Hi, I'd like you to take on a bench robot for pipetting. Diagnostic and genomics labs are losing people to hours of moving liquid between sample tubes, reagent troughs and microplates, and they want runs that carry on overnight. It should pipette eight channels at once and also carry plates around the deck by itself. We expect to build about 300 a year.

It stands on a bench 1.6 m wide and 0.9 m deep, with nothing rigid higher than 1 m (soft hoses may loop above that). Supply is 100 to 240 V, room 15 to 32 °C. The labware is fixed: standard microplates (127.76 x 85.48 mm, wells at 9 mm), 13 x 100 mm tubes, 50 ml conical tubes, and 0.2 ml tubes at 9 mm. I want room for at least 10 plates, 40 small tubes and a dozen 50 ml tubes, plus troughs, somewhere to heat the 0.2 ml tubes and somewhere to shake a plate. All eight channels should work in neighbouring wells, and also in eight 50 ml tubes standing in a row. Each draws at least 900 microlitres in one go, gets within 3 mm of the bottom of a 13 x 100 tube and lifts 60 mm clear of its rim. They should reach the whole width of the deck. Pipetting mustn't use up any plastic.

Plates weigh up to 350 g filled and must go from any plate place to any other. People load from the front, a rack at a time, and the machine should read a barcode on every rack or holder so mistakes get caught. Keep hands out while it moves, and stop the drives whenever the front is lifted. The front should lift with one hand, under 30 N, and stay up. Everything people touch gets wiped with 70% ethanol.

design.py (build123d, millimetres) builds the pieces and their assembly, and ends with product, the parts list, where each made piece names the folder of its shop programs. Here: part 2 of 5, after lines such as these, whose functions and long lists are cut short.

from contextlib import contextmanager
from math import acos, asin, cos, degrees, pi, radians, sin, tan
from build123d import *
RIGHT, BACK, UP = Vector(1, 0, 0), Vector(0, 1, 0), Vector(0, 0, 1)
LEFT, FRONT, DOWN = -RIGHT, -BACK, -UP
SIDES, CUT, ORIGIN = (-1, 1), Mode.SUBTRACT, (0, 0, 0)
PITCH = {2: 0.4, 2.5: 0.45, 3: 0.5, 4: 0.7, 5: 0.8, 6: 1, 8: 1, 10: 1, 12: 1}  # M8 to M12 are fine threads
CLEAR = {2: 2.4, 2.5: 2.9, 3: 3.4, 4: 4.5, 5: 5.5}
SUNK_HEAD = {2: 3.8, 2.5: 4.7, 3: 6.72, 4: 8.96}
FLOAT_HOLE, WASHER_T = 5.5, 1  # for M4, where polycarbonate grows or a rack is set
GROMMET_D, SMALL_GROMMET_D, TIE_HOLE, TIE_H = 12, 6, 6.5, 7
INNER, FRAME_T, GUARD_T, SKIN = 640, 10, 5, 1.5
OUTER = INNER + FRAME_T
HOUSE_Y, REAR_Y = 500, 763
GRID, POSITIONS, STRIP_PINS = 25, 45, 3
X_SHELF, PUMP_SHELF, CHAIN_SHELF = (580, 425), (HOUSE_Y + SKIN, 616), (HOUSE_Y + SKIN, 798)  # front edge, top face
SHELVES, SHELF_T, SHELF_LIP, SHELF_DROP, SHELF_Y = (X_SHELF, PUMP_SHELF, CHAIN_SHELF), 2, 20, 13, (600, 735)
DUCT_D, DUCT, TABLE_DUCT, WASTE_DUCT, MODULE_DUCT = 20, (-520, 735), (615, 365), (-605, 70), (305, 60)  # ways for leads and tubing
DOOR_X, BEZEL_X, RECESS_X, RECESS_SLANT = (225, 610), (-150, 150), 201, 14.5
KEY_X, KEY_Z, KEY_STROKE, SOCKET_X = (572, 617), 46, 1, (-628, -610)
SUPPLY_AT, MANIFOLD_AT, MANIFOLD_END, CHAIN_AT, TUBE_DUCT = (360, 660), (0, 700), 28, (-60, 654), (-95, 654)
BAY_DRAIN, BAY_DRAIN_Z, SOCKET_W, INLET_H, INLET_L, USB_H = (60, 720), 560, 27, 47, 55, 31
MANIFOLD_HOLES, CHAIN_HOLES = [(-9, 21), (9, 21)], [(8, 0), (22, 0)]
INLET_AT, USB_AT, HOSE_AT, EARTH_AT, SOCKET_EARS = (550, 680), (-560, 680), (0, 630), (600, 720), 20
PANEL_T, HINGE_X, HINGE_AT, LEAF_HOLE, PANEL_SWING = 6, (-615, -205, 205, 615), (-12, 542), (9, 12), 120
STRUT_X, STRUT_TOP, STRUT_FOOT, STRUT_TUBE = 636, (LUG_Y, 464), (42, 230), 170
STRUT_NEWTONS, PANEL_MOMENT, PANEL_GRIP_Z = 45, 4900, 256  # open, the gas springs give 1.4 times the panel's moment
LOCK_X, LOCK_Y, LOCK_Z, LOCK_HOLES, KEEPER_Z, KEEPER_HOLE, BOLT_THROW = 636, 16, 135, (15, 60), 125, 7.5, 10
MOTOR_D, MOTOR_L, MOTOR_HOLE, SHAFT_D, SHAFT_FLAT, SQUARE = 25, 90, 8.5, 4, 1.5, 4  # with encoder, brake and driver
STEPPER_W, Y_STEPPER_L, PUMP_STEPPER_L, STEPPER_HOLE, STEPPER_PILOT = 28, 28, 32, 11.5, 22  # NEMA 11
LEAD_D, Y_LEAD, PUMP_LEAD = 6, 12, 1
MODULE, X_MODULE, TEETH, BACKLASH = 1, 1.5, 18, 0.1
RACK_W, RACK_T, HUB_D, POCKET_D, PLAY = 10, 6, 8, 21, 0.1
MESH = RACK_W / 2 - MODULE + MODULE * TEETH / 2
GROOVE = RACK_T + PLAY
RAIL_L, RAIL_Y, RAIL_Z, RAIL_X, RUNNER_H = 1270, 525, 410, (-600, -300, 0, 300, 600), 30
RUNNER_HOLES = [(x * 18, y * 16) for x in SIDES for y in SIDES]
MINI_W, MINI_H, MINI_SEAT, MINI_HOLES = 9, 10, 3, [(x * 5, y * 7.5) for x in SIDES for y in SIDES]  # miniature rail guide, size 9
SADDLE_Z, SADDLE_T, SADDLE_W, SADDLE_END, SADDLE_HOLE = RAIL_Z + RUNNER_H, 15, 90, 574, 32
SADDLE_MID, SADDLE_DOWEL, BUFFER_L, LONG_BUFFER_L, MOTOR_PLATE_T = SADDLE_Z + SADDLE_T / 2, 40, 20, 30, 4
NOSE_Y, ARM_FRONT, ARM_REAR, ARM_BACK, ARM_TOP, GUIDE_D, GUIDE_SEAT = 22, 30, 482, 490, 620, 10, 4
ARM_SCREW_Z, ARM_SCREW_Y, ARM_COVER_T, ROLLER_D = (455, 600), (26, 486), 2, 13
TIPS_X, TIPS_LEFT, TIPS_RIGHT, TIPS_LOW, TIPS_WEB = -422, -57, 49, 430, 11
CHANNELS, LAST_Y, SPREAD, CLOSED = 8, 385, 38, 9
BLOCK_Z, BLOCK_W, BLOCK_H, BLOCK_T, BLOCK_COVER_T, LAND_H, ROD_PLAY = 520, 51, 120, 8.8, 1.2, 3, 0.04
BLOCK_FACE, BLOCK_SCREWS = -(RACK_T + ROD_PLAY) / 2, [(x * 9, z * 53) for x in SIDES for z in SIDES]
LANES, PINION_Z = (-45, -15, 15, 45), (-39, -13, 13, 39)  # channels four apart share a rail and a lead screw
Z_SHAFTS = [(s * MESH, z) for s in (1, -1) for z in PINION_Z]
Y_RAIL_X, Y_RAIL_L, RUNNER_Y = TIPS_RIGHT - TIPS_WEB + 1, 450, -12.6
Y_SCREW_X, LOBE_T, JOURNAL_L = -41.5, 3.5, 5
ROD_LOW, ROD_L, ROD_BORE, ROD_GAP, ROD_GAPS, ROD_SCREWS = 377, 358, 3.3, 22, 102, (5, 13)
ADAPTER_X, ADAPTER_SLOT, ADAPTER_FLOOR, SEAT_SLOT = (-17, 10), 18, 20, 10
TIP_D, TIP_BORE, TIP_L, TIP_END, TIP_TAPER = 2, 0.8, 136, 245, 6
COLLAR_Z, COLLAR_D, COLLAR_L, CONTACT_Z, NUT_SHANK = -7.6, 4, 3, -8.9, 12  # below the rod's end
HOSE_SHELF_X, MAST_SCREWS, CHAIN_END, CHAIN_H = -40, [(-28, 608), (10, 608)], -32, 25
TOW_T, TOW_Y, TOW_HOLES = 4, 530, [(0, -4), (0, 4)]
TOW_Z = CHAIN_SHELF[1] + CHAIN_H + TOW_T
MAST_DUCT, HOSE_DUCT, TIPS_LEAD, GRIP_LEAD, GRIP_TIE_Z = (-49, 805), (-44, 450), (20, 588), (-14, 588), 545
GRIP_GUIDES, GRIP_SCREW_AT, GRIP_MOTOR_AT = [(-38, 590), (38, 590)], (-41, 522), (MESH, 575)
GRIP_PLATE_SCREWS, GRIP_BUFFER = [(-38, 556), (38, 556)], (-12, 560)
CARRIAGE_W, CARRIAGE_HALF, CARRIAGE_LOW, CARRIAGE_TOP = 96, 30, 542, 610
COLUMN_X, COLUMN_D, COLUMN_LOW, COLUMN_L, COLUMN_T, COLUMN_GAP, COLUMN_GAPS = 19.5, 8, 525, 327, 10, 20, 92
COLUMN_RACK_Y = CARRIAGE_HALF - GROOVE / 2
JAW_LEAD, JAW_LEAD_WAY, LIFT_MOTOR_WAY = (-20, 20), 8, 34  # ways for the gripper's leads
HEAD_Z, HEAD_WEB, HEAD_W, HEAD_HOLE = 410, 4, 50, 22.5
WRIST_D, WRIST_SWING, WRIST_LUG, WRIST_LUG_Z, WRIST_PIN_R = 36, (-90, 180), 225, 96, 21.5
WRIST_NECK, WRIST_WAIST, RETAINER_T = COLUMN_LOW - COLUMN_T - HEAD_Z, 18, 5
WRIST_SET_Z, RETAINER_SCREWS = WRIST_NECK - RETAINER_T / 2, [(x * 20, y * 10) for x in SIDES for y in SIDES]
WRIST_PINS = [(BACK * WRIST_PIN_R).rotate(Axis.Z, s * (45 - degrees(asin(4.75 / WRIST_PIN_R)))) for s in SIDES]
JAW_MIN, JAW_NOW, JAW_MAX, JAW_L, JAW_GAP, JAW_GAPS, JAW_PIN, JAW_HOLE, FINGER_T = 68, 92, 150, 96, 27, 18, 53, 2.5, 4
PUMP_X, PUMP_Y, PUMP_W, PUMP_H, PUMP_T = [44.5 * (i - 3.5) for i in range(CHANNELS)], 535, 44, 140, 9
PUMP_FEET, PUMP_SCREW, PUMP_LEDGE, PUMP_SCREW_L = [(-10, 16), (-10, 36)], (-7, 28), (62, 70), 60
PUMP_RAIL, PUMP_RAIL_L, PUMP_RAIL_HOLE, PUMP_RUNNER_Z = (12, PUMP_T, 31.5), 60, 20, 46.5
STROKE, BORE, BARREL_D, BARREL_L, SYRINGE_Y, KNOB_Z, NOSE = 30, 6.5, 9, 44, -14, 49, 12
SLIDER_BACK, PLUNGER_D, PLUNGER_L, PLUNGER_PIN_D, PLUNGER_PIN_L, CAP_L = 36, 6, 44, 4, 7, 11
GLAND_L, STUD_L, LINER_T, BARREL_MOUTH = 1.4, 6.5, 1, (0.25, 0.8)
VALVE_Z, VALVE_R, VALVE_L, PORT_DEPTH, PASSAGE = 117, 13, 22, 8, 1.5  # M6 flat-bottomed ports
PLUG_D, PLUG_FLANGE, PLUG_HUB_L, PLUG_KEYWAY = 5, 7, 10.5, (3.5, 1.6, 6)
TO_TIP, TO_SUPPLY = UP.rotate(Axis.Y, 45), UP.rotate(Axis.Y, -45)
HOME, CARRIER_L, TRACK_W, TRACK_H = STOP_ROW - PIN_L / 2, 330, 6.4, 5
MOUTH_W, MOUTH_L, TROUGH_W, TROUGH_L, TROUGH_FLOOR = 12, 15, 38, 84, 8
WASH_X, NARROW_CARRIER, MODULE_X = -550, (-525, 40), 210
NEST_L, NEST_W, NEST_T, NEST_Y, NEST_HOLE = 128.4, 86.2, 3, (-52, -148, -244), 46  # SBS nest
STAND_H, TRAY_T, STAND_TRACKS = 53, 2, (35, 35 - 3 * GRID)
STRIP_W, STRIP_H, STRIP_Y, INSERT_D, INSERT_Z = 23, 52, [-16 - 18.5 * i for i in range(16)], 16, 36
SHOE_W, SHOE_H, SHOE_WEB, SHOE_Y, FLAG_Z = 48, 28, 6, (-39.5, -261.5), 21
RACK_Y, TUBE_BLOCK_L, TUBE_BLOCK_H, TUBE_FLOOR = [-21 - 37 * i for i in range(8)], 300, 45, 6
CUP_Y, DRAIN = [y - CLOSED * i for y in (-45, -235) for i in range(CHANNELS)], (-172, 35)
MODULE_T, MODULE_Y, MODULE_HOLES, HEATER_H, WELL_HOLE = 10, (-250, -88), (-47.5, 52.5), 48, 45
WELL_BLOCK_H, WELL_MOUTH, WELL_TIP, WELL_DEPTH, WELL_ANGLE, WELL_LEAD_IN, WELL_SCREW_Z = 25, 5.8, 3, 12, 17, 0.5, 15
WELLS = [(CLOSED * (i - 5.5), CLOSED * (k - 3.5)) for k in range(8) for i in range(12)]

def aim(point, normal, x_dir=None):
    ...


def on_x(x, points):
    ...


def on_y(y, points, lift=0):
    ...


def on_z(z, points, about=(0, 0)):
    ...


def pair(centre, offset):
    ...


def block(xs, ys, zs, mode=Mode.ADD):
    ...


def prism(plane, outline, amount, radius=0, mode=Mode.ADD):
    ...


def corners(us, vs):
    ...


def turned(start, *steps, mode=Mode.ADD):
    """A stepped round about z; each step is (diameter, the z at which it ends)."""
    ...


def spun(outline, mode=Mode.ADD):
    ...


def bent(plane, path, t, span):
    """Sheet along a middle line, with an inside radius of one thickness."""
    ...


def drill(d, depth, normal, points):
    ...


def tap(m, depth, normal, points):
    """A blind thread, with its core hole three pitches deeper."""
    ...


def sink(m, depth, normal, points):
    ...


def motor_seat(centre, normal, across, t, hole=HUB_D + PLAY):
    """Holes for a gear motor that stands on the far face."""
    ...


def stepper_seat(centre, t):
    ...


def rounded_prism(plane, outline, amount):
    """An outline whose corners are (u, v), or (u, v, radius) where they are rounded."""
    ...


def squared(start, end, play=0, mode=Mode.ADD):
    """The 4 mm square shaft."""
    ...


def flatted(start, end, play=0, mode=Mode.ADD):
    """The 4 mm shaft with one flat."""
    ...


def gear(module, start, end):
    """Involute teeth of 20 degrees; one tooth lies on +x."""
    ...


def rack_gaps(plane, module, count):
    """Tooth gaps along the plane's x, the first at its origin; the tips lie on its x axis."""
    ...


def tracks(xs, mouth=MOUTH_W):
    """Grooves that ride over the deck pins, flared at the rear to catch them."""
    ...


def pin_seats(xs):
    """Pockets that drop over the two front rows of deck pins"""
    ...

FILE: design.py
def make_mast():
    y, z = ARM_BACK + ARM_COVER_T / 2, TOW_Z + ARM_COVER_T / 2
    with BuildPart() as p:  # leads the tubing to the arm; its tongue tows the cable chain
        prism(Plane.XZ.offset(-ARM_BACK), [(-68, 600), (22, 600), (22, 712), (-4, 712), (-4, 822), (-68, 822)], -ARM_COVER_T, 8)
        bent(Plane.YZ, [(y, z - 20), (y, z), (y + 49, z)], ARM_COVER_T, (CHAIN_END, CHAIN_END + 18))
        drill(CLEAR[3], ARM_COVER_T, DOWN, on_z(TOW_Z, TOW_HOLES, (CHAIN_END + 9, TOW_Y)))
        drill(CLEAR[3], ARM_COVER_T, FRONT, on_y(ARM_BACK, MAST_SCREWS))
        drill(DUCT_D, ARM_COVER_T, FRONT, on_y(ARM_BACK, [MAST_DUCT]))
    return p.part


# ---------------------------------------------------------------- pipetting channels

def runner_screws(lane):
    return [(BLOCK_W / 2 + 0.5, RUNNER_Y + y, LANES[lane] + z) for y, z in MINI_HOLES]


def stepper_lane(lane):
    return LANES[(1, 0, 3, 2)[lane]]


def channel_block(lane, shoulders):
    """Guides one rod, with a foot for its runner and a lobe for its stepper; turned over, it serves a lower lane"""
    x, z, back, seat, lobe = BLOCK_W / 2, BLOCK_H / 2, BLOCK_T / 2, Y_RAIL_X - MINI_H, Y_SCREW_X - STEPPER_W / 2
    foot, screw = LANES[lane], stepper_lane(lane)
    with BuildPart() as p:
        rounded_prism(Plane.XZ.offset(-back), [(-x, -z), (x, -z), (x, foot - 15, 6.2), (seat, foot - 11.5), (seat, foot + 11.5), *shoulders,
                                               (lobe, screw + 14.5), (lobe, screw - 14.5), (-x, screw - 14.5, 5.2)], BLOCK_T)
        block((lobe, seat), (-back, BLOCK_FACE), (LAND_H - z, z - LAND_H), CUT)  # lands at both ends meet the neighbour
        block((x / 2, seat), (-back, BLOCK_FACE), (-z, z), CUT)
        block((lobe, -x), (-back, back - LOBE_T), (-z, z), CUT)
        block([s * (RACK_W + ROD_PLAY) / 2 for s in SIDES], (-back, -BLOCK_FACE), (-z, z), CUT)
        with BuildSketch(Plane.XZ.offset(BLOCK_FACE)), Locations((0, PINION_Z[lane])):
            SlotCenterToCenter(2 * MESH, POCKET_D)
        extrude(amount=BLOCK_T, mode=CUT)
        block((x + 0.5, seat), (RUNNER_Y - 9.5, BLOCK_FACE), (foot - 11.5, foot + 11.5))
        sink(3, seat - x, LEFT, runner_screws(lane))
        stepper_seat((Y_SCREW_X, back, screw), LOBE_T)
        drill(HUB_D + PLAY, BLOCK_T, BACK, on_y(back, Z_SHAFTS))
        drill(2, BLOCK_T, BACK, on_y(back, BLOCK_SCREWS))
    return p.part


def make_inner_block():
    x, z = BLOCK_W / 2, BLOCK_H / 2
    return channel_block(2, [(x, LANES[2] + 15, 6.2), (x, z), (-x, z)])


def make_outer_block():
    x, z = BLOCK_W / 2, BLOCK_H / 2
    return channel_block(3, [(x, z), (-x, z), (-x, LANES[2] + 14.5, 5.2)])


def make_channel_cover():
    half, face = BLOCK_H / 2 - LAND_H - 0.4, BLOCK_FACE - BLOCK_COVER_T
    with BuildPart() as p:
        prism(Plane.XZ.offset(-BLOCK_FACE), corners((-19, 19), (-half, half)), BLOCK_COVER_T, 1)
        drill(HUB_D + PLAY, BLOCK_COVER_T, FRONT, on_y(face, Z_SHAFTS))
        sink(2, BLOCK_COVER_T, FRONT, on_y(face, BLOCK_SCREWS))
    return p.part


def make_pinion(seat=flatted):
    with BuildPart() as p:
        turned(-4.2, (HUB_D, 4.2))
        gear(MODULE, PLAY - GROOVE / 2, GROOVE / 2 - PLAY)
        seat(-4.2, 4.2, 0.03, CUT)
    return p.part


def make_z_pinion():
    return make_pinion(squared)  # slides along its square shaft


def make_shaft_journal():
    with BuildPart() as p:  # the round end of a square shaft, which runs in the nose
        turned(0, (HUB_D, JOURNAL_L))
        squared(0, JOURNAL_L, -0.03, CUT)
    return p.part


def rack_bar(length, first_gap, gaps):
    Box(RACK_W, RACK_T, length, align=(Align.CENTER, Align.CENTER, Align.MIN))
    rack_gaps(Plane((RACK_W / 2, 0, first_gap), UP, BACK), MODULE, gaps)


def make_z_rod():
    with BuildPart() as p:  # the pipetting tube and the level lead run down its bore
        rack_bar(ROD_L, ROD_GAP, ROD_GAPS)
        drill(ROD_BORE, ROD_L, DOWN, [ORIGIN])
        drill(3, RACK_W, RIGHT, [(RACK_W / 2, 0, z) for z in (*ROD_SCREWS, ROD_L - SEAT_SLOT / 2)])
    return p.part


def rod_fork(xs, floor, slot, screws):
    """A block that straddles the end of a rod."""
    block(xs, (-4, 4), (floor, slot))
    block((-RACK_W / 2 - PLAY, RACK_W / 2), (-4, 4), (0, slot), CUT)
    drill(CLEAR[3], xs[1], RIGHT, [(xs[1], 0, z) for z in screws])


def make_tip_adapter():
    with BuildPart() as p:  # insulates the tip from the rod; its bore holds the tube tight on the tip
        rod_fork(ADAPTER_X, -ADAPTER_FLOOR, ADAPTER_SLOT, ROD_SCREWS)
        tap(5, ADAPTER_FLOOR + COLLAR_Z - 3 * PITCH[5], DOWN, [(0, 0, -ADAPTER_FLOOR)])
        drill(2.4, ADAPTER_FLOOR, UP, [ORIGIN])
        drill(1.6, -ADAPTER_X[0], LEFT, [(ADAPTER_X[0], 0, z) for z in (CONTACT_Z, ROD_SCREWS[0])])  # level contact and its lead
        tap(2, 7, LEFT, [(ADAPTER_X[0], 0, CONTACT_Z)])
    return p.part


def make_tubing_seat():
    with BuildPart() as p:  # takes the end of the support sleeve, and stops the rod on its block
        rod_fork((-ADAPTER_X[1], ADAPTER_X[1]), SEAT_SLOT, -SEAT_SLOT, [-SEAT_SLOT / 2])
        drill(5, 7, UP, [(0, 0, SEAT_SLOT)])
        drill(ROD_BORE, SEAT_SLOT, DOWN, [ORIGIN])
    return p.part


def make_tip_nut():
    with BuildPart() as p:  # knurled; it turns freely on the tip and clamps its collar
        turned(-NUT_SHANK, (3.9, 1 - NUT_SHANK), (5, -2), (3.9, 0), (8, 8))
        drill(TIP_D + 0.05, NUT_SHANK + 8, UP, [(0, 0, 8)])
    return p.part


def make_tip_collar():
    with BuildPart() as p:
        spun([(1.025, 0), (COLLAR_D / 2, 0), (COLLAR_D / 2, COLLAR_L - 0.4), (COLLAR_D / 2 - 0.2, COLLAR_L), (1.025, COLLAR_L)])
    return p.part


def make_tip():
    with BuildPart() as p:  # the pipetting tube is pushed over its upper taper, down to the collar
        spun([(TIP_BORE / 2, 0), (0.65, 0), (TIP_D / 2, 4), (TIP_D / 2, TIP_L - TIP_TAPER), (0.65, TIP_L), (TIP_BORE / 2, TIP_L)])
    return p.part


# ---------------------------------------------------------------- gripper

def make_gripper_carriage():
    half, low = CARRIAGE_HALF, CARRIAGE_LOW
    with BuildPart() as p:
        block((-CARRIAGE_W / 2, CARRIAGE_W / 2), (-half, half), (low, CARRIAGE_TOP))
        block((-(RACK_W + PLAY) / 2, (RACK_W + PLAY) / 2), (half - GROOVE, half), (low, CARRIAGE_TOP), CUT)
        with BuildSketch(Plane.XZ.offset(-half)), Locations(GRIP_MOTOR_AT):
            Circle(POCKET_D / 2)
            Rectangle(MESH, POCKET_D, align=(Align.MAX, Align.CENTER))
        extrude(amount=GROOVE, mode=CUT)
        drill(MOTOR_D + 2, CARRIAGE_TOP - low, UP, [(0, 0, CARRIAGE_TOP)])  # the wrist motor rises through it
        drill(JAW_LEAD_WAY, CARRIAGE_TOP - low, UP, [(*JAW_LEAD, CARRIAGE_TOP)])
        drill(HUB_D + PLAY, 14, BACK, on_y(half, [GRIP_MOTOR_AT]))
        drill(GUIDE_D + PLAY, 2 * half, BACK, on_y(half, GRIP_GUIDES))
        drill(COLUMN_D + PLAY, CARRIAGE_TOP - low, UP, pair((0, 0, CARRIAGE_TOP), RIGHT * COLUMN_X))
        drill(32, 14, FRONT, [(0, -half, GRIP_MOTOR_AT[1])])
        tap(4, 14, BACK, on_y(half, GRIP_PLATE_SCREWS))
    return p.part


def make_drive_plate():
    t, half, (x, z) = MOTOR_PLATE_T, CARRIAGE_HALF, GRIP_SCREW_AT
    with BuildPart() as p:
        prism(Plane.XZ.offset(-half), [(x - 14, z - 16), (x + 17, z - 16), (x + 17, CARRIAGE_LOW + 1), (CARRIAGE_W / 2, CARRIAGE_LOW + 1),
                                       (CARRIAGE_W / 2, CARRIAGE_TOP), (x - 14, CARRIAGE_TOP)], -t, 2)
        motor_seat(*on_y(half, [GRIP_MOTOR_AT]), FRONT, UP, t)
        stepper_seat(*on_y(half + t, [GRIP_SCREW_AT]), t)
        drill(GUIDE_D + 2, t, FRONT, on_y(half, GRIP_GUIDES))
        drill(CLEAR[4], t, FRONT, on_y(half, GRIP_PLATE_SCREWS))
    return p.part


def make_column_cap():
    with BuildPart() as p:
        prism(Plane.XY, corners((-26, 26), (-18, 36)), COLUMN_T, 3)
        drill(CLEAR[4], COLUMN_T, DOWN, pair(ORIGIN, RIGHT * COLUMN_X))
        drill(CLEAR[3], COLUMN_T, DOWN, [(0, COLUMN_RACK_Y, 0)])
        drill(GROMMET_D, COLUMN_T, DOWN, [ORIGIN])
        drill(SMALL_GROMMET_D, COLUMN_T, DOWN, [(*JAW_LEAD, 0)])
    return p.part


def make_column_foot():
    with BuildPart() as p:
        prism(Plane.XY, [(-26, -18), (26, -18), (26, 22), (12, 36), (-12, 36), (-26, 22)], COLUMN_T, 3)
        sink(4, COLUMN_T, DOWN, pair(ORIGIN, RIGHT * COLUMN_X))
        drill(CLEAR[3], COLUMN_T, DOWN, [(0, COLUMN_RACK_Y, 0)])
        drill(26, COLUMN_T - HEAD_WEB, DOWN, [ORIGIN])
        motor_seat((0, 0, COLUMN_T - HEAD_WEB), DOWN, BACK, HEAD_WEB)
        drill(3.98, COLUMN_T, DOWN, WRIST_PINS)
        drill(3, COLUMN_T, DOWN, on_z(0, RETAINER_SCREWS))
        drill(SMALL_GROMMET_D, COLUMN_T, DOWN, [(*JAW_LEAD, 0)])
    return p.part


def make_wrist_retainer():
    with BuildPart() as p:  # a fork in the wrist's groove, on which the head hangs and turns
        with BuildSketch():
            with Locations((0, -1.5)):
                RectangleRounded(52, 33, 3)
            SlotCenterPoint((0, 10), (0, 0), WRIST_WAIST + 0.4, mode=CUT)
        extrude(amount=RETAINER_T)
        sink(3, RETAINER_T, DOWN, on_z(0, RETAINER_SCREWS))
    return p.part


def make_column_rack():
    with BuildPart() as p:
        rack_bar(COLUMN_L, COLUMN_GAP, COLUMN_GAPS)
        tap(3, 8, DOWN, [ORIGIN])
        tap(3, 8, UP, [(0, 0, COLUMN_L)])
    return p.part


def make_wrist():
    lug = RIGHT.rotate(Axis.Z, WRIST_LUG)
    with BuildPart() as p:  # a cup over the grip motor; its greased neck runs in the column's foot
        turned(0, (54, 4), (WRIST_D, WRIST_NECK - RETAINER_T - PLAY), (WRIST_WAIST, WRIST_NECK), (25.92, WRIST_NECK + 5.5))
        drill(MOTOR_D + 5, MOTOR_L + 3, DOWN, [ORIGIN])
        drill(SHAFT_D + 0.02, 20, UP, [(0, 0, WRIST_NECK + 5.5)])
        drill(4, 13, RIGHT, [(13, 0, WRIST_SET_Z)])
        drill(3, 6, lug, [lug * WRIST_D / 2 + UP * WRIST_LUG_Z])
        drill(CLEAR[3], 4, DOWN, pair(ORIGIN, RIGHT * HEAD_HOLE))
        drill(7, 8, BACK, [(0, WRIST_D / 2, MOTOR_L - 10)])  # motor leads
    return p.part


def make_gripper_body():
    low = -HEAD_WEB - GROOVE
    with BuildPart() as p:
        block((-JAW_MIN / 2, JAW_MIN / 2), (-HEAD_W / 2, HEAD_W / 2), (low, 0))
        for s in SIDES:
            block((-JAW_MIN / 2, JAW_MIN / 2), [s * MESH + k * (RACK_W + PLAY) / 2 for k in SIDES], (low, -HEAD_WEB), CUT)
        drill(26, GROOVE, DOWN, [(0, 0, low)])
        motor_seat((0, 0, -HEAD_WEB), DOWN, RIGHT, HEAD_WEB)
        drill(CLEAR[3], -low, UP, pair(ORIGIN, RIGHT * HEAD_HOLE))
    return p.part


def make_gripper_cover():
    with BuildPart() as p:  # its slots end the jaws' travel
        with BuildSketch():
            RectangleRounded(JAW_MIN - 1, HEAD_W, 2)
            with Locations(*[(s * ((JAW_MIN + JAW_MAX) / 4 - JAW_PIN - 0.2), s * MESH) for s in SIDES]):
                SlotCenterToCenter((JAW_MAX - JAW_MIN) / 2, 4.2, mode=CUT)
        extrude(amount=-HEAD_WEB)
        drill(HUB_D + PLAY, HEAD_WEB, UP, [ORIGIN])
        drill(3, HEAD_WEB, UP, pair(ORIGIN, RIGHT * HEAD_HOLE))
    return p.part


def make_jaw_rack():
    with BuildPart() as p:
        rack_bar(JAW_L, JAW_GAP, JAW_GAPS)
        tap(2.5, 8, DOWN, pair(ORIGIN, RIGHT * JAW_HOLE))
        drill(2, RACK_T, BACK, [(0, RACK_T / 2, JAW_PIN)])
    return p.part


def finger(lane):
    with BuildPart() as p:  # cranked down and forward from the end of its rack
        prism(Plane.YZ, [(lane + 6, 4), (lane - 6, 4), (lane - 6, -10), (-35, -24), (-35, -60), (-145, -60), (-145, -57), (-155, -57),
                         (-155, -68), (-25, -68), (-25, -30), (lane + 6, -16)], FINGER_T, 1)
        drill(2.6, FINGER_T, LEFT, pair((0, lane, 0), BACK * JAW_HOLE))
    return p.part


def make_right_finger():
    return finger(MESH)


def make_left_finger():
    return finger(-MESH)


# ---------------------------------------------------------------- syringe pumps

def pump_stepper_screws():
    return pair((*PUMP_SCREW, PUMP_LEDGE[0]), (STEPPER_HOLE, STEPPER_HOLE, 0))


def make_pump_chassis():
    half, ledge = PUMP_W / 2, PUMP_LEDGE[1] - PUMP_LEDGE[0]
    with BuildPart() as p:  # one stiff wall carries valve, rail and stepper; the ends of the slot stop the slider
        block((-half, half), (0, PUMP_T), (0, PUMP_H))
        block((-half, half), (0, 44), PUMP_LEDGE)
        block((-half, 0), (0, 44), (0, 7))
        prism(Plane.XZ, corners((-7, 7), (KNOB_Z - NOSE / 2 - STROKE, KNOB_Z + NOSE / 2)), -PUMP_T, 2.7, CUT)
        motor_seat((0, 0, VALVE_Z), FRONT, UP, PUMP_T, hole=7.2)
        drill(3, PUMP_T, FRONT, pair((0, 0, VALVE_Z), RIGHT * MOTOR_HOLE))
        tap(3, 6, BACK, pair(PUMP_RAIL, UP * PUMP_RAIL_HOLE))
        drill(STEPPER_PILOT + 0.5, ledge, UP, [(*PUMP_SCREW, PUMP_LEDGE[1])])
        drill(CLEAR[2.5], ledge, DOWN, pump_stepper_screws())
        drill(4, 7, DOWN, on_z(0, PUMP_FEET))
    return p.part


def slider_screws():
    return [(PUMP_RAIL[0] + x, SLIDER_BACK, PUMP_RUNNER_Z + z) for z, x in MINI_HOLES]


def make_pump_slider():
    nose, seat, top, low = SYRINGE_Y + PLUNGER_PIN_L / 2, PUMP_T + MINI_H, KNOB_Z + NOSE / 2, PUMP_RUNNER_Z - 8.5
    with BuildPart() as p:  # its nose reaches past the runner and through the slot
        rounded_prism(Plane.XY.offset(low), [(-4, nose), (4, nose), (4, 8), (-1, 13, 2.7), (-1, seat, 2.7), (PUMP_W / 2, seat),
                                             (PUMP_W / 2, SLIDER_BACK), (-15, SLIDER_BACK), (-15, 21.5), (-4, 10.5, 2.7)], top - low)
        block((-PUMP_W, PUMP_W), (nose, PUMP_T + 1), (low, top - NOSE), CUT)
        drill(10, top - low, UP, [(*PUMP_SCREW, top)])
        drill(CLEAR[3], SLIDER_BACK - seat, BACK, slider_screws())
        tap(3, 8, FRONT, [(0, nose, KNOB_Z)])
    return p.part


def make_valve_body():
    with BuildPart() as p:
        with BuildSketch(Plane.XZ):
            RegularPolygon(VALVE_R, 8, major_radius=False, rotation=22.5)
        extrude(amount=VALVE_L)
        drill(PLUG_D, VALVE_L, BACK, [ORIGIN])
        drill(8, PLUG_HUB_L + PLAY, BACK, [ORIGIN])
        drill(10.5, PLUG_FLANGE + PLAY, BACK, [ORIGIN])
        drill(CLEAR[3], VALVE_L, BACK, pair(ORIGIN, RIGHT * MOTOR_HOLE))
        for way in (DOWN, TO_TIP, TO_SUPPLY):
            mouth = way * VALVE_R + BACK * SYRINGE_Y
            drill(6, PORT_DEPTH - 1.5, way, [mouth])
            drill(6 - PITCH[6], PORT_DEPTH, way, [mouth])
            drill(PASSAGE, VALVE_R, way, [mouth])
    return p.part


def make_valve_plug():
    with BuildPart() as p:  # its elbow joins the syringe to the tip or, turned 135 degrees, to the supply
        core, band = PLUG_D / 2 - 0.3, PLUG_D / 2 + 0.03  # the tight band seals, and turns with 0.35 Nm
        turned(0.05, (10, PLUG_FLANGE), (7.8, PLUG_HUB_L), (2 * core, VALVE_L))
        spun([(0, 11.8), (band, 11.8), (band, 16.2), (core, 18), (0, 18)])
        drill(SHAFT_D + 0.2, 7.5, DOWN, [ORIGIN])
        Box(*PLUG_KEYWAY, align=(Align.MIN, Align.CENTER, Align.MIN), mode=CUT)  # it fits its shaft one way only
        for way in (FRONT, BACK.rotate(Axis.Z, -45)):
            drill(PASSAGE, 5.3, way, [way * 5 - UP * SYRINGE_Y])
    return p.part


def barrel_bore():
    """The ground bore, with a lead-in at each end."""
    r, (flare, depth) = BORE / 2, BARREL_MOUTH
    return [(r + flare, 0), (r, depth), (r, BARREL_L - depth), (r + flare, BARREL_L)]


def make_barrel():
    with BuildPart() as p:
        spun([*barrel_bore(), (BARREL_D / 2, BARREL_L), (BARREL_D / 2, 0)])
    return p.part


def make_barrel_cap():
    with BuildPart() as p:
        turned(-8, (12, 1), (4.6, 3), (6, 9.3), (4.6, CAP_L - 0.2))
        drill(BARREL_D + PLAY, 8, DOWN, [(0, 0, -8)])
        drill(3, CAP_L, DOWN, [ORIGIN])
    return p.part


def make_barrel_liner():
    with BuildPart() as p:  # seals in the glass and on the floor of the valve port, so that cap and bond stay dry
        turned(-LINER_T - 2, (BORE + 0.08, -LINER_T), (BARREL_D, 0), (2.96, CAP_L))
        drill(PASSAGE, 2 * CAP_L, UP, [(0, 0, CAP_L)])
    return p.part


def make_plunger():
    with BuildPart() as p:  # it floats on the thumb screw's shoulder, so that the glass takes no side load
        turned(0, (PLUNGER_D, PLUNGER_L), (3.6, PLUNGER_L + GLAND_L), (2.3, PLUNGER_L + GLAND_L + 1.6), (3, PLUNGER_L + STUD_L))
        drill(PLUNGER_PIN_D + 0.02, PLUNGER_D, FRONT, [(0, -PLUNGER_D / 2, NOSE / 2)])
    return p.part


def make_plunger_seal():
    body, lip = BORE / 2 - 0.02, BORE / 2 + 0.04
    with BuildPart() as p:  # a cap on the plunger's stud; an O-ring presses its skirt on the glass, where it drags with 16 N
        spun([(0, 0), (lip, 0), (lip, GLAND_L), (body, GLAND_L + 0.6), (body, 9.5), (body - 0.3, 10.5), (0, 10.5)])
        drill(5.2, GLAND_L, DOWN, [ORIGIN])
        tap(3, STUD_L + 0.8, DOWN, [ORIGIN])
    return p.part


def manifold_ports():
    """One for each valve, the supply, and the plugged end of the gallery."""
    ends = [(Vector(0, s * MANIFOLD_END, 10), BACK * s) for s in (1, -1)]
    return [(Vector(s * 14, y, 10), RIGHT * s) for s in SIDES for y in (-16.5, -7.5, 1.5, 10.5)[::-s]] + ends


def make_distributor():
    with BuildPart() as p:  # shares system water among the eight valves; each tube butts on its port's floor
        block((-14, 14), (-MANIFOLD_END, MANIFOLD_END), (0, 20))
        drill(4, MANIFOLD_END + 11.5, FRONT, [(0, -MANIFOLD_END, 10)])
        for mouth, way in manifold_ports():
            drill(6, PORT_DEPTH - 1.5, way, [mouth])
            drill(6 - PITCH[6], PORT_DEPTH, way, [mouth])
            drill(*((2.4, 18) if way == BACK else (PASSAGE, 14)), way, [mouth])
        drill(CLEAR[4], 20, DOWN, on_z(0, MANIFOLD_HOLES))
    return p.part


# ---------------------------------------------------------------- carriers

def make_carrier_stand(mouth=MOUTH_W):
    with BuildPart() as p:
        with BuildSketch(Plane.XZ):
            Polygon(*corners((-55, 55), (STAND_H - 5, STAND_H)), align=None)
            with Locations(*[(x, 0) for x in STAND_TRACKS]):
                Rectangle(4, STAND_H, align=(Align.CENTER, Align.MIN))
                Rectangle(14, 9, align=(Align.CENTER, Align.MIN))
        extrude(amount=290)
        tracks(STAND_TRACKS, mouth)
        drill(3, 5, UP, [(s * NEST_HOLE, y, STAND_H) for y in NEST_Y for s in SIDES])
    return p.part


def make_carrier_tray():
    z = TRAY_T / 2
    lip = Vector(-302, z) + Vector(-34, 0).rotate(Axis.Z, 35)
    with BuildPart() as p:  # a lip to pull it by, and a flag for its barcode
        prism(Plane.XY, corners((-73, 73), (-296, -4)), TRAY_T, 2)
        bent(Plane.YZ, [(-280, z), (-302, z), (lip.X, lip.Y)], TRAY_T, (-68, 68))
        fillet(p.edges().filter_by(lambda e: e.center().Y < lip.X + 1 and e.length < TRAY_T + 1), 8)
        bent(Plane.YZ, [(-20, z), (1, z), (1, 50)], TRAY_T, (-70, -50))
        drill(CLEAR[3], TRAY_T, DOWN, [(s * NEST_HOLE, y, 0) for y in NEST_Y for s in SIDES])
    return p.part


def make_nest():
    with BuildPart() as p:  # SBS nest: corner fences with lead-ins, open at the sides for the gripper
        with BuildSketch():
            RectangleRounded(NEST_L + 7, NEST_W + 7, 3)
        extrude(amount=NEST_T + 4, taper=1)
        with BuildSketch(Plane.XY.offset(NEST_T)):
            Rectangle(NEST_L, NEST_W)
            Rectangle(NEST_L - 56, NEST_W + 10)
            Rectangle(NEST_L + 10, NEST_W - 24)
        extrude(amount=4, taper=-1, mode=CUT)
        with BuildSketch(Plane.XY.offset(NEST_T + 2)):
            Rectangle(NEST_L, NEST_W)
        with BuildSketch(Plane.XY.offset(NEST_T + 4)):
            Rectangle(NEST_L + 2.4, NEST_W + 2.4)
        loft(mode=CUT)
        with BuildSketch(Plane.XY.offset(NEST_T)):  # the groove round its middle panel
            RectangleRounded(108, 68, 4)
            RectangleRounded(104, 64, 2, mode=CUT)
        extrude(amount=-0.5, mode=CUT)
        sink(3, NEST_T, UP, pair((0, 0, NEST_T), RIGHT * NEST_HOLE))
    return p.part


def carrier_bar(width, height, tab_z, track_xs):
    """A bar on the deck pins with a rounded tab to pull it by."""
    block((-width / 2, width / 2), (22 - CARRIER_L, 0), (0, height))
    prism(Plane.XY.offset(tab_z), corners((-width / 2, width / 2), (-CARRIER_L, 40 - CARRIER_L)), -5, 10)
    tracks(track_xs)
    tap(3, 8, BACK, [(0, 0, FLAG_Z)])


def make_tube_strip():
    with BuildPart() as p:  # 13 x 100 tubes
        carrier_bar(STRIP_W, STRIP_H, STRIP_H - 8, [0])
        for y in STRIP_Y:
            block((-STRIP_W, STRIP_W), (y - 8.3, y + 8.3), (STRIP_H - 8, STRIP_H), CUT)
        drill(INSERT_D, STRIP_H - INSERT_Z, UP, [(0, y, STRIP_H) for y in STRIP_Y])
        drill(13.5, STRIP_H - 10, UP, [(0, y, STRIP_H) for y in STRIP_Y])
    return p.part


def make_tube_insert():
    r = INSERT_D / 2 + 0.045
    with BuildPart() as p:
        spun([(6.75, 0), (r - 0.06, 0), (r, 5), (r, 8), (r - 0.1, 14), (7.3, 14), (6.9, 13)])
    return p.part


def make_shoe():
    with BuildPart() as p:
        carrier_bar(SHOE_W, SHOE_H, SHOE_H, [-GRID / 2, GRID / 2])
        drill(7, SHOE_H - SHOE_WEB, DOWN, [(0, y, 0) for y in SHOE_Y])
        drill(CLEAR[3], SHOE_H, DOWN, [(0, y, 0) for y in SHOE_Y])
    return p.part


def make_narrow_shoe():
    with BuildPart() as p:
        carrier_bar(STRIP_W, 60, SHOE_H, [0])
        for y in NEST_Y:
            prism(Plane.XY.offset(60), corners((-9, 9), (y - 44, y + 44)), -30, 6.5, CUT)
            block((-STRIP_W, STRIP_W), (y - 25, y + 25), (40, 60), CUT)
    return p.part


def make_trough_holder():
    half, x, y = SHOE_W / 2, TROUGH_W / 2 + 0.6, TROUGH_L / 2 + 0.6
    with BuildPart() as p:  # three bays, each of which locates a trough's foot all round
        block((-half, half), (-296, -2), (0, 40))
        block((2.5 - half, half - 2.5), (-296, -2), (20, 40), CUT)
        for at in NEST_Y:
            prism(Plane.XY.offset(TROUGH_FLOOR), corners((-x, x), (at - y, at + y)), 40, 4.3, CUT)
            block((-half, half), (at - 32, at + 32), (20, 40), CUT)
        drill(3, TROUGH_FLOOR, DOWN, [(0, at, 0) for at in SHOE_Y])
    return p.part


def make_tube_block():
    with BuildPart() as p:  # 50 ml tubes
        block((-SHOE_W / 2, SHOE_W / 2), (-TUBE_BLOCK_L, 0), (0, TUBE_BLOCK_H))
        drill(30.5, TUBE_BLOCK_H - TUBE_FLOOR, UP, [(0, y, TUBE_BLOCK_H) for y in RACK_Y])
        tap(3, 7, DOWN, [(0, y, 0) for y in SHOE_Y])
    return p.part


def make_rack_shield():
    with BuildPart() as p:
        prism(Plane.XZ, corners((-SHOE_W / 2, SHOE_W / 2), (0, 78)), 3, 2)
    return p.part


def make_flag():
    with BuildPart() as p:
        prism(Plane.XZ, corners((-10, 10), (FLAG_Z - 7, 100)), -2, 1)
        drill(CLEAR[3], 2, FRONT, [(0, 0, FLAG_Z)])
    return p.part


def make_wash_station():
    length, top, half = 375, 100, STRIP_W / 2
    with BuildPart() as p:  # shallow and deep cups overflow into the waste well between them
        prism(Plane.YZ.offset(-half), [(-length, 0), (0, 0), (0, top), (20 - length, top), (-length, top - 30)], STRIP_W)
        prism(Plane.XY.offset(top), corners((-7.5, 7.5), (-330, -15)), -10, 6.5, CUT)
        prism(Plane.XY.offset(top), corners((-7.5, 7.5), (DRAIN[0] - 50, DRAIN[0] + 50)), -30, 6.5, CUT)
        drill(6.5, 25, UP, [(0, y, top) for y in CUP_Y[:CHANNELS]])
        drill(6.5, 60, UP, [(0, y, top) for y in CUP_Y[CHANNELS:]])
        drill(8, top - DRAIN[1] + 4, UP, [(0, DRAIN[0], top)])
        drill(6, half, LEFT, [(-half, *DRAIN)])
        pin_seats([0])
    return p.part


def make_module_base():
    with BuildPart() as p:
        block((-68, 68), (20 - CARRIER_L, 0), (0, MODULE_T))
        pin_seats([x - MODULE_X for x in range(150, 275, GRID)])
        block((60, 68), (-CARRIER_L, 0), (0, TRACK_H), CUT)
        sink(3, MODULE_T, DOWN, [(x, y, 0) for y in MODULE_Y for x in MODULE_HOLES])
    return p.part


def make_well_block():
    mouth, tip, slope = WELL_MOUTH / 2, WELL_TIP / 2, tan(radians(WELL_ANGLE / 2))
    rim = mouth - WELL_LEAD_IN * slope
    with BuildPart() as well:  # tube 0.2 hole: the cone bears before the tip
        spun([(0, 0), (rim + WELL_LEAD_IN, 0), (rim, -WELL_LEAD_IN), (tip, (tip - mouth) / slope), (tip, -WELL_DEPTH), (0, -WELL_DEPTH)])
    with BuildPart() as p:  # pitch 9; it goes inside the skirt of an SBS plate
        Box(109, 73, WELL_BLOCK_H, align=(Align.CENTER, Align.CENTER, Align.MIN))
        with Locations(*on_z(WELL_BLOCK_H, WELLS)):
            add(well.part, mode=CUT)
        drill(CLEAR[2], WELL_BLOCK_H, DOWN, pair(ORIGIN, RIGHT * WELL_HOLE))
        drill(4.2, WELL_BLOCK_H - WELL_SCREW_Z, UP, pair((0, 0, WELL_BLOCK_H), RIGHT * WELL_HOLE))
    return p.part

# ---------------------------------------------------------------- bought parts

def make_screw(kind, m, length):
    with BuildPart() as p:
        turned(-length, (m, 0))
        top = {"Cap": m, "Button": 0.55 * m}.get(kind, 0)
        if kind == "Cap":
            turned(0, ({2: 3.8, 2.5: 4.5, 3: 5.5, 4: 7, 5: 8.5}[m], top))
        elif kind == "Button":
            spun([(0, 0), (0.95 * m, 0), (0.95 * m, 0.08 * m), (0.86 * m, 0.22 * m), (0.39 * m, top), (0, top)])
        elif kind == "Sunk":
            spun([(0, 0), (0, -SUNK_HEAD[m] / 2), (SUNK_HEAD[m] / 2, 0)])
        with BuildSketch(Plane.XY.offset(top)):
            RegularPolygon({"Cap": 0.4, "Set": 0.25}.get(kind, 0.32) * m, 6, major_radius=False)
        extrude(amount=-0.4 * m, mode=CUT)
    return p.part


def make_round(start, *steps, bore=0):
    with BuildPart() as p:
        turned(start, *steps)
        if bore:
            turned(start, (bore, steps[-1][1]), mode=CUT)
    return p.part


def make_fitting(tube):
    return make_round(-PORT_DEPTH, (4.6, -6.2), (6, 1), (8, 7), bore=tube)


def make_nut(m, flats, height):
    with BuildPart() as p:
        with BuildSketch():
            RegularPolygon(flats / 2, 6, major_radius=False)
            Circle(m / 2, mode=CUT)
        extrude(amount=height)
    return p.part


def make_cable_tie():
    with BuildPart() as p:
        turned(-5, (TIE_HOLE + 0.08, 0), (12, 2.5))
        with Locations((0, 0, TIE_H)):
            Cylinder(5, 5, rotation=(0, 90, 0))
            Cylinder(3.5, 5, rotation=(0, 90, 0), mode=CUT)
    return p.part


def rail_section(play=0):
    half = [(10 + play, 0), (10 + play, 8), (7.5 + play, 10), (7.5 + play, 12), (10 + play, 14), (10 + play, 17.5 + play)]
    return half + [(-y, z) for y, z in half[::-1]]


def make_rail():
    with BuildPart() as p:
        prism(Plane.YZ.offset(-RAIL_L / 2), rail_section(), RAIL_L)
        with Locations((0, 0, 17.5)), GridLocations(60, 0, RAIL_L // 60, 1):
            CounterBoreHole(3, 4.75, 8.5)
    return p.part


def make_runner():
    with BuildPart() as p:
        block((-37, 37), (-22, 22), (4.6, RUNNER_H))
        prism(Plane.YZ.offset(-37), rail_section(0.02), 74, mode=CUT)
        drill(5, 6, UP, on_z(RUNNER_H, RUNNER_HOLES))
    return p.part


def mini_section(play=0):
    y = MINI_W / 2 + play
    half = [(y, 0), (y, 3.5), (y - 0.8, 4.5), (y, 5.5), (y, 6.5 + play)]
    return half + [(-y, z) for y, z in half[::-1]]


def make_mini_rail(length):
    with BuildPart() as p:
        prism(Plane.YZ.offset(-length / 2), mini_section(), length)
        with Locations((0, 0, 6.5)), GridLocations(20, 0, (length + 10) // 20, 1):
            CounterBoreHole(1.75, 3, 6.5 - MINI_SEAT)
    return p.part


def make_mini_runner():
    with BuildPart() as p:
        block((-14.45, 14.45), (-10, 10), (2, MINI_H))
        prism(Plane.YZ.offset(-15), mini_section(0.01), 30, mode=CUT)
        drill(3, 3.6, UP, on_z(MINI_H, MINI_HOLES))
    return p.part


def make_gear_motor():
    with BuildPart() as p:
        turned(-MOTOR_L, (MOTOR_D, 0), (7, 2))
        turned(-10.05, (8.05, -0.95), (6.05, 2), mode=CUT)
        drill(3, 8, UP, pair(ORIGIN, RIGHT * MOTOR_HOLE))
    return p.part


def make_motor_shaft(length):
    """A gear motor's output; without a length it has a square socket."""
    with BuildPart() as p:
        turned(-10, (8, -1), (6, 2))
        if length:
            flatted(0, length)
        else:
            squared(-8, 2, 0.01, CUT)
    return p.part


def make_keyed_shaft():
    with BuildPart() as p:
        turned(-10, (8, -1), (6, 2), (SHAFT_D, PUMP_T + 6))
        block((0, 3.3), (-0.75, 0.75), (PUMP_T + 0.5, PUMP_T + 5.5))
    return p.part


def make_square_shaft():
    with BuildPart() as p:
        squared(-8, ARM_BACK - ARM_FRONT + JOURNAL_L)
    return p.part


def make_stepper(length):
    with BuildPart() as p:
        Box(STEPPER_W, STEPPER_W, length, align=(Align.CENTER, Align.CENTER, Align.MAX))
        chamfer(p.edges().filter_by(Axis.Z), 1.5)
        turned(0, (STEPPER_PILOT, 2))
        turned(-length, (LEAD_D + 0.4, -26.05), (14.05, -3.95), (LEAD_D + 0.4, 2), mode=CUT)
        drill(2.5, 6, UP, [(x * STEPPER_HOLE, y * STEPPER_HOLE, 0) for x in SIDES for y in SIDES])
    return p.part


def make_column_rod():
    with BuildPart() as p:
        turned(0, (COLUMN_D, COLUMN_L))
        drill(4, 10, DOWN, [ORIGIN])
        drill(4, 10, UP, [(0, 0, COLUMN_L)])
    return p.part


def make_hinge_leaf(side):
    """The upper leaf carries the pin, the lower one turns on it."""
    with BuildPart() as p:
        block((-16, 16), (-2, 6), (side * 6.5, side * 18))
        for start, end in ([(-16, -8), (8, 16)] if side > 0 else [(-7.9, 7.9)]):
            with BuildSketch(Plane.YZ.offset(start)):
                Circle(4.5)
                Polygon(*corners((0, 4.5), sorted((0, side * 7))), align=None)
            extrude(amount=end - start)
        Cylinder(2 if side > 0 else 2.03, 32, rotation=(0, 90, 0), mode=Mode.ADD if side > 0 else CUT)
        drill(4, 7.5, BACK, pair((0, 6, side * LEAF_HOLE[1]), RIGHT * LEAF_HOLE[0]))
    return p.part


def strut_length(angle):
    eye = (Vector(STRUT_TOP) - Vector(HINGE_AT)).rotate(Axis.Z, -angle) + Vector(HINGE_AT)
    return (eye - Vector(STRUT_FOOT)).length


def panel_force(angle):
    """The hand's force at the panel's edge: its weight less both gas springs."""
    lever = (strut_length(angle + 0.5) - strut_length(angle - 0.5)) / radians(1)
    return round((PANEL_MOMENT * sin(radians(angle)) - 2 * STRUT_NEWTONS * lever) / (HINGE_AT[1] - PANEL_GRIP_Z), 1)


def strut_eye():
    Cylinder(6, 6, rotation=(0, 90, 0))
    Cylinder(2.53, 6, rotation=(0, 90, 0), mode=CUT)


def make_strut_tube():
    with BuildPart() as p:
        turned(4, (5, 22), (15, STRUT_TUBE))
        turned(24, (12, STRUT_TUBE - 3), (6.05, STRUT_TUBE), mode=CUT)
        strut_eye()
    return p.part


def make_strut_rod():
    piston = strut_length(PANEL_SWING) - STRUT_TUBE + 3
    with BuildPart() as p:
        turned(4, (5, 22), (6, piston), (11.95, piston + 4))
        strut_eye()
    return p.part


def make_lock():
    with BuildPart() as p:
        block((LOCK_X - OUTER, OUTER - LOCK_X), (-15, 15), (0, 72))
        turned(0, (8.1, 20), (12.1, 30 + BOLT_THROW), mode=CUT)
        drill(4, 7.8, RIGHT, [(OUTER - LOCK_X, 0, z) for z in LOCK_HOLES])
    return p.part


def make_key_body():
    with BuildPart() as p:
        turned(-16, (12, 0), (14, 1))
        turned(-7 - KEY_STROKE, (8.1, -4), (6.1, 1), mode=CUT)
    return p.part


def make_key_cap():
    with BuildPart() as p:
        turned(-7, (8, -4), (6, 2.2))
        prism(Plane.XY.offset(2.2), [(-19, -11), (19, -11), (0, 19)], 1.5, 2)
    return p.part


def make_panel_socket(height, depth, mouth):
    with BuildPart() as p:
        Box(SOCKET_W, height, depth, align=(Align.CENTER, Align.CENTER, Align.MAX))
        chamfer(p.edges().filter_by(Axis.Z), 1)
        prism(Plane.XY, corners((-25, 25), (-height / 2 - 2.5, height / 2 + 2.5)), 3, 4)
        with Locations((0, 0, 3)):
            Box(*mouth, 32, mode=CUT)
        drill(CLEAR[3], 3, DOWN, pair(ORIGIN, RIGHT * SOCKET_EARS))
    return p.part


def make_case(size, m=0, holes=()):
    """A bought unit in a plain case, with threads in its underside."""
    with BuildPart() as p:
        Box(*size, align=(Align.CENTER, Align.CENTER, Align.MIN))
        if holes:
            drill(m, 8, DOWN, on_z(0, holes))
    return p.part


def make_cable_chain():
    bend_x, end_x, r = 170, TIPS_X + CHAIN_END - CHAIN_AT[0], 62
    with BuildPart() as p:
        with BuildSketch():
            with BuildLine():
                Line((30, 0), (bend_x, 0))
                ThreePointArc((bend_x, 0), (bend_x + r, -r), (bend_x, -2 * r))
                Line((bend_x, -2 * r), (end_x, -2 * r))
            trace(line_width=18)
        extrude(amount=CHAIN_H, dir=UP)
        with Locations(*[(x, -2 * r - 9, 20) for x in range(end_x + 15, bend_x, 20)]):
            Box(8, 14, 20, mode=CUT)
        block((0, 30), (-9, 9), (0, 3))
        drill(CLEAR[4], 3, DOWN, on_z(0, CHAIN_HOLES))
    return p.part


def make_heater():
    with BuildPart() as p:
        add(make_case((130, 100, HEATER_H), 3, [(x, 0) for x in MODULE_HOLES]))
        fillet(p.edges().filter_by(Axis.Z).group_by(SortBy.LENGTH)[-1], 4)
        with BuildSketch(Plane.XZ.offset(50)), Locations((0, 20)), GridLocations(10, 0, 10, 1):
            SlotOverall(17, 4.5, rotation=90)
        extrude(amount=-25, mode=CUT)
        block((65, 85), (-16, 16), (15, 29))  # the plug of its lead
        drill(2, 7, UP, pair((0, 0, HEATER_H), RIGHT * WELL_HOLE))
    return p.part


def make_shaker():
    with BuildPart() as p:
        add(make_case((134, 100, 54), 3, [(x, 0) for x in MODULE_HOLES]))
        with Locations((0, 0, 54)):
            for size in ((NEST_L, NEST_W), (70, 100), (134, 60)):
                Box(*size, 8, mode=CUT)
    return p.part


def make_ware_plate(height, columns=0, rows=0):
    with BuildPart() as p:  # SBS plate
        with BuildSketch():
            RectangleRounded(127.76, 85.48, 3.2)
        extrude(amount=height)
        if columns:
            with Locations((0, 0, height)), GridLocations(108 / columns, 108 / columns, columns, rows):
                Hole(2.5, 6)
    return p.part


def make_trough():
    with BuildPart() as p:
        with BuildSketch():
            RectangleRounded(TROUGH_W, TROUGH_L, 4)
        extrude(amount=100, taper=-1.5)
        prism(Plane.XY.offset(97), corners((-24, 24), (-47, 47)), 3, 4)
        with BuildSketch(Plane.XY.offset(4)):
            RectangleRounded(TROUGH_W - 2, TROUGH_L - 2, 3)
        extrude(amount=96, taper=-1.5, mode=CUT)
        block((-16, 16), (-39, 39), (0, 3), CUT)
    return p.part


def make_sample_tube():
    with BuildPart() as p:
        spun([(0, 0), (4.5, 0), (14.3, 15), (14.65, 100), (13.65, 100), (13.3, 15.3), (4, 1), (0, 1)])
    return p.part


# ---------------------------------------------------------------- bookkeeping of the assembly

places, bodies, ratios = {}, {"frame": []}, {}
order, joins, joints, stops, couples, loops, springs, cables = [], [], [], [], [], [], [], []
bench = [(order, Location(), "frame")]  # the groups being built: steps, place, body


def here(point):
    return (bench[-1][1] * Location(Vector(point))).position


def facing(way):
    return here(way) - here(ORIGIN)


def arrival(way, far):
    return {"path": [facing(move) for move in way]} if isinstance(way, list) else {"from": facing(way), "travel": far}


def copy_of(piece, where, body=None):
    places.setdefault(piece, []).append(bench[-1][1] * (where if isinstance(where, Location) else Location(Vector(where))))
    name = f"{piece}-{len(places[piece])}"
    bodies.setdefault(body or bench[-1][2], []).append(name)
    return name


def step(names, way, far=60):
    bench[-1][0].append({"put": names, **arrival(way, far)})
    return names


def put(piece, where=ORIGIN, way=UP, far=60, body=None):
    """Fits one copy, or a list of them, from the given way."""
    names = step([copy_of(piece, w, body) for w in (where if isinstance(where, list) else [where])], way, far)
    return names if isinstance(where, list) else names[0]


def screws(kind, m, length, normal, points, body=None, far=0):
    return put(f"{kind} screw M{m}x{length}", [aim(p, normal) for p in points], normal, far or length + 2, body)


def pane_screws(length, normal, points):
    """M4 screws on wide washers, which spare the polycarbonate."""
    put("Wide washer", [aim(p, normal) for p in points], normal, 8)
    screws("Button", 4, length, normal, [Vector(p) + normal * WASHER_T for p in points])


@contextmanager
def group(name, way, far, place=Location(), body=None):
    steps, move = [], arrival(way, far)
    bench.append((steps, bench[-1][1] * place, body or bench[-1][2]))
    yield
    bench.pop()
    bench[-1][0].extend([{"group": name, "steps": steps}, {"put": ["@" + name], **move}])


def joint(name, kind, on, at, axis, travel=None, ends=(), **words):
    joints.append({"name": name, "type": kind, "on": on, "moves": name, "at": here(at), "axis": facing(axis), **words})
    if travel:
        joints[-1]["range"] = travel
        stops.extend({"joint": name, "at": at, "between": list(two)} for at, two in zip(travel, ends) if two)


def couple(name, ratio, between, motor=None, **words):
    ratios[name] = ratio
    couples.append({"follows": name, "drive": motor or name + " motor", "ratio": ratio, "between": between, **words})


def meshed(toward, along, gap, module=MODULE):
    """Where a pinion's first tooth points, if a gap of its rack lies so far along from its centre."""
    angle = gap % (pi * module) / (module * TEETH / 2)
    return toward * cos(angle) + along * sin(angle)


def rack_ratio(module=MODULE):
    return pi * module * TEETH / 360


def gear_motor(kind, name, face, normal, across, tooth, axis, travel=None, ends=(), **words):
    """Fits a gear motor whose shaft is the joint of that name."""
    two = step([copy_of(kind, aim(face, normal, across)), copy_of(kind + " shaft", aim(face, normal, tooth), name)], -normal, 20)
    joint(name, "hinge", bench[-1][2], face, axis, travel, ends, holds_by=two, **words)


def stepper(kind, rotor, name, face, normal, axis, far):
    """Fits a stepper motor whose rotor is a lead screw or its nut; returns both copies."""
    at = aim(face, normal, RIGHT)
    two = step([copy_of(kind, at), copy_of(rotor, at, name)], -normal, far)
    joint(name, "hinge", bench[-1][2], face, axis)
    return two


def cable(d, finish, *through):
    cables.append({"d": d, "finish": finish, "through": [list(point) for point in through]})


def setting(moves):
    """Motor angles for travels in mm."""
    return {name + " motor" * (name in ratios): value / ratios.get(name, 1) for name, value in moves.items()}


# ---------------------------------------------------------------- assembly
# Metal threads on the arms, reader, pumps and shaker are set with thread locker, which is not listed as a join

X_START, X_END = LONG_BUFFER_L + SADDLE_W / 2 - INNER, INNER - BUFFER_L - SADDLE_W / 2
ARM_GAP = SADDLE_W + BUFFER_L  # alone an arm travels 1140; the parked gripper keeps the tips off the last four positions
STOP_PIN_L, DOWEL_L = 24, 14
CHAIN_Z = CHAIN_SHELF[1] + CHAIN_H / 2
CHAIN_IN, CHAIN_OUT = ("frame", (CHAIN_AT[0] + 30, CHAIN_AT[1], CHAIN_Z)), ("frame", (TIPS_X + CHAIN_END, CHAIN_AT[1] - 124, CHAIN_Z))


def frame_screws(kind, m, length, points):
    for s in SIDES:
        screws(kind, m, length, RIGHT * s, on_x(s * OUTER, points))


def press_in(piece, sheet, normal, points, across=None):
    joins.extend([name, sheet, "press"] for name in put(piece, [aim(at, normal, across) for at in points], normal, 10))


def earth_stud(at, normal, t):
    put("Earth stud", aim(Vector(at) - normal * t, -normal), -normal, 15)
    for n, piece in enumerate(("Lock washer", "Earth lug", "Nut M4")):
        put(piece, aim(Vector(at) + normal * 0.8 * n, normal), normal, 15)


def fit_shelf(piece, top):
    tray, z = put(piece), top - SHELF_DROP
    for s in SIDES:
        press_in("Clinch nut M4", tray, LEFT * s, [(s * (INNER - SHELF_T), y, z) for y in SHELF_Y])
    press_in("Clinch nut M4", tray, FRONT, [(x, REAR_Y - SHELF_T, z) for x in BEZEL_X])
    press_in("Duct grommet", tray, UP, [(*DUCT, top)])
    return tray
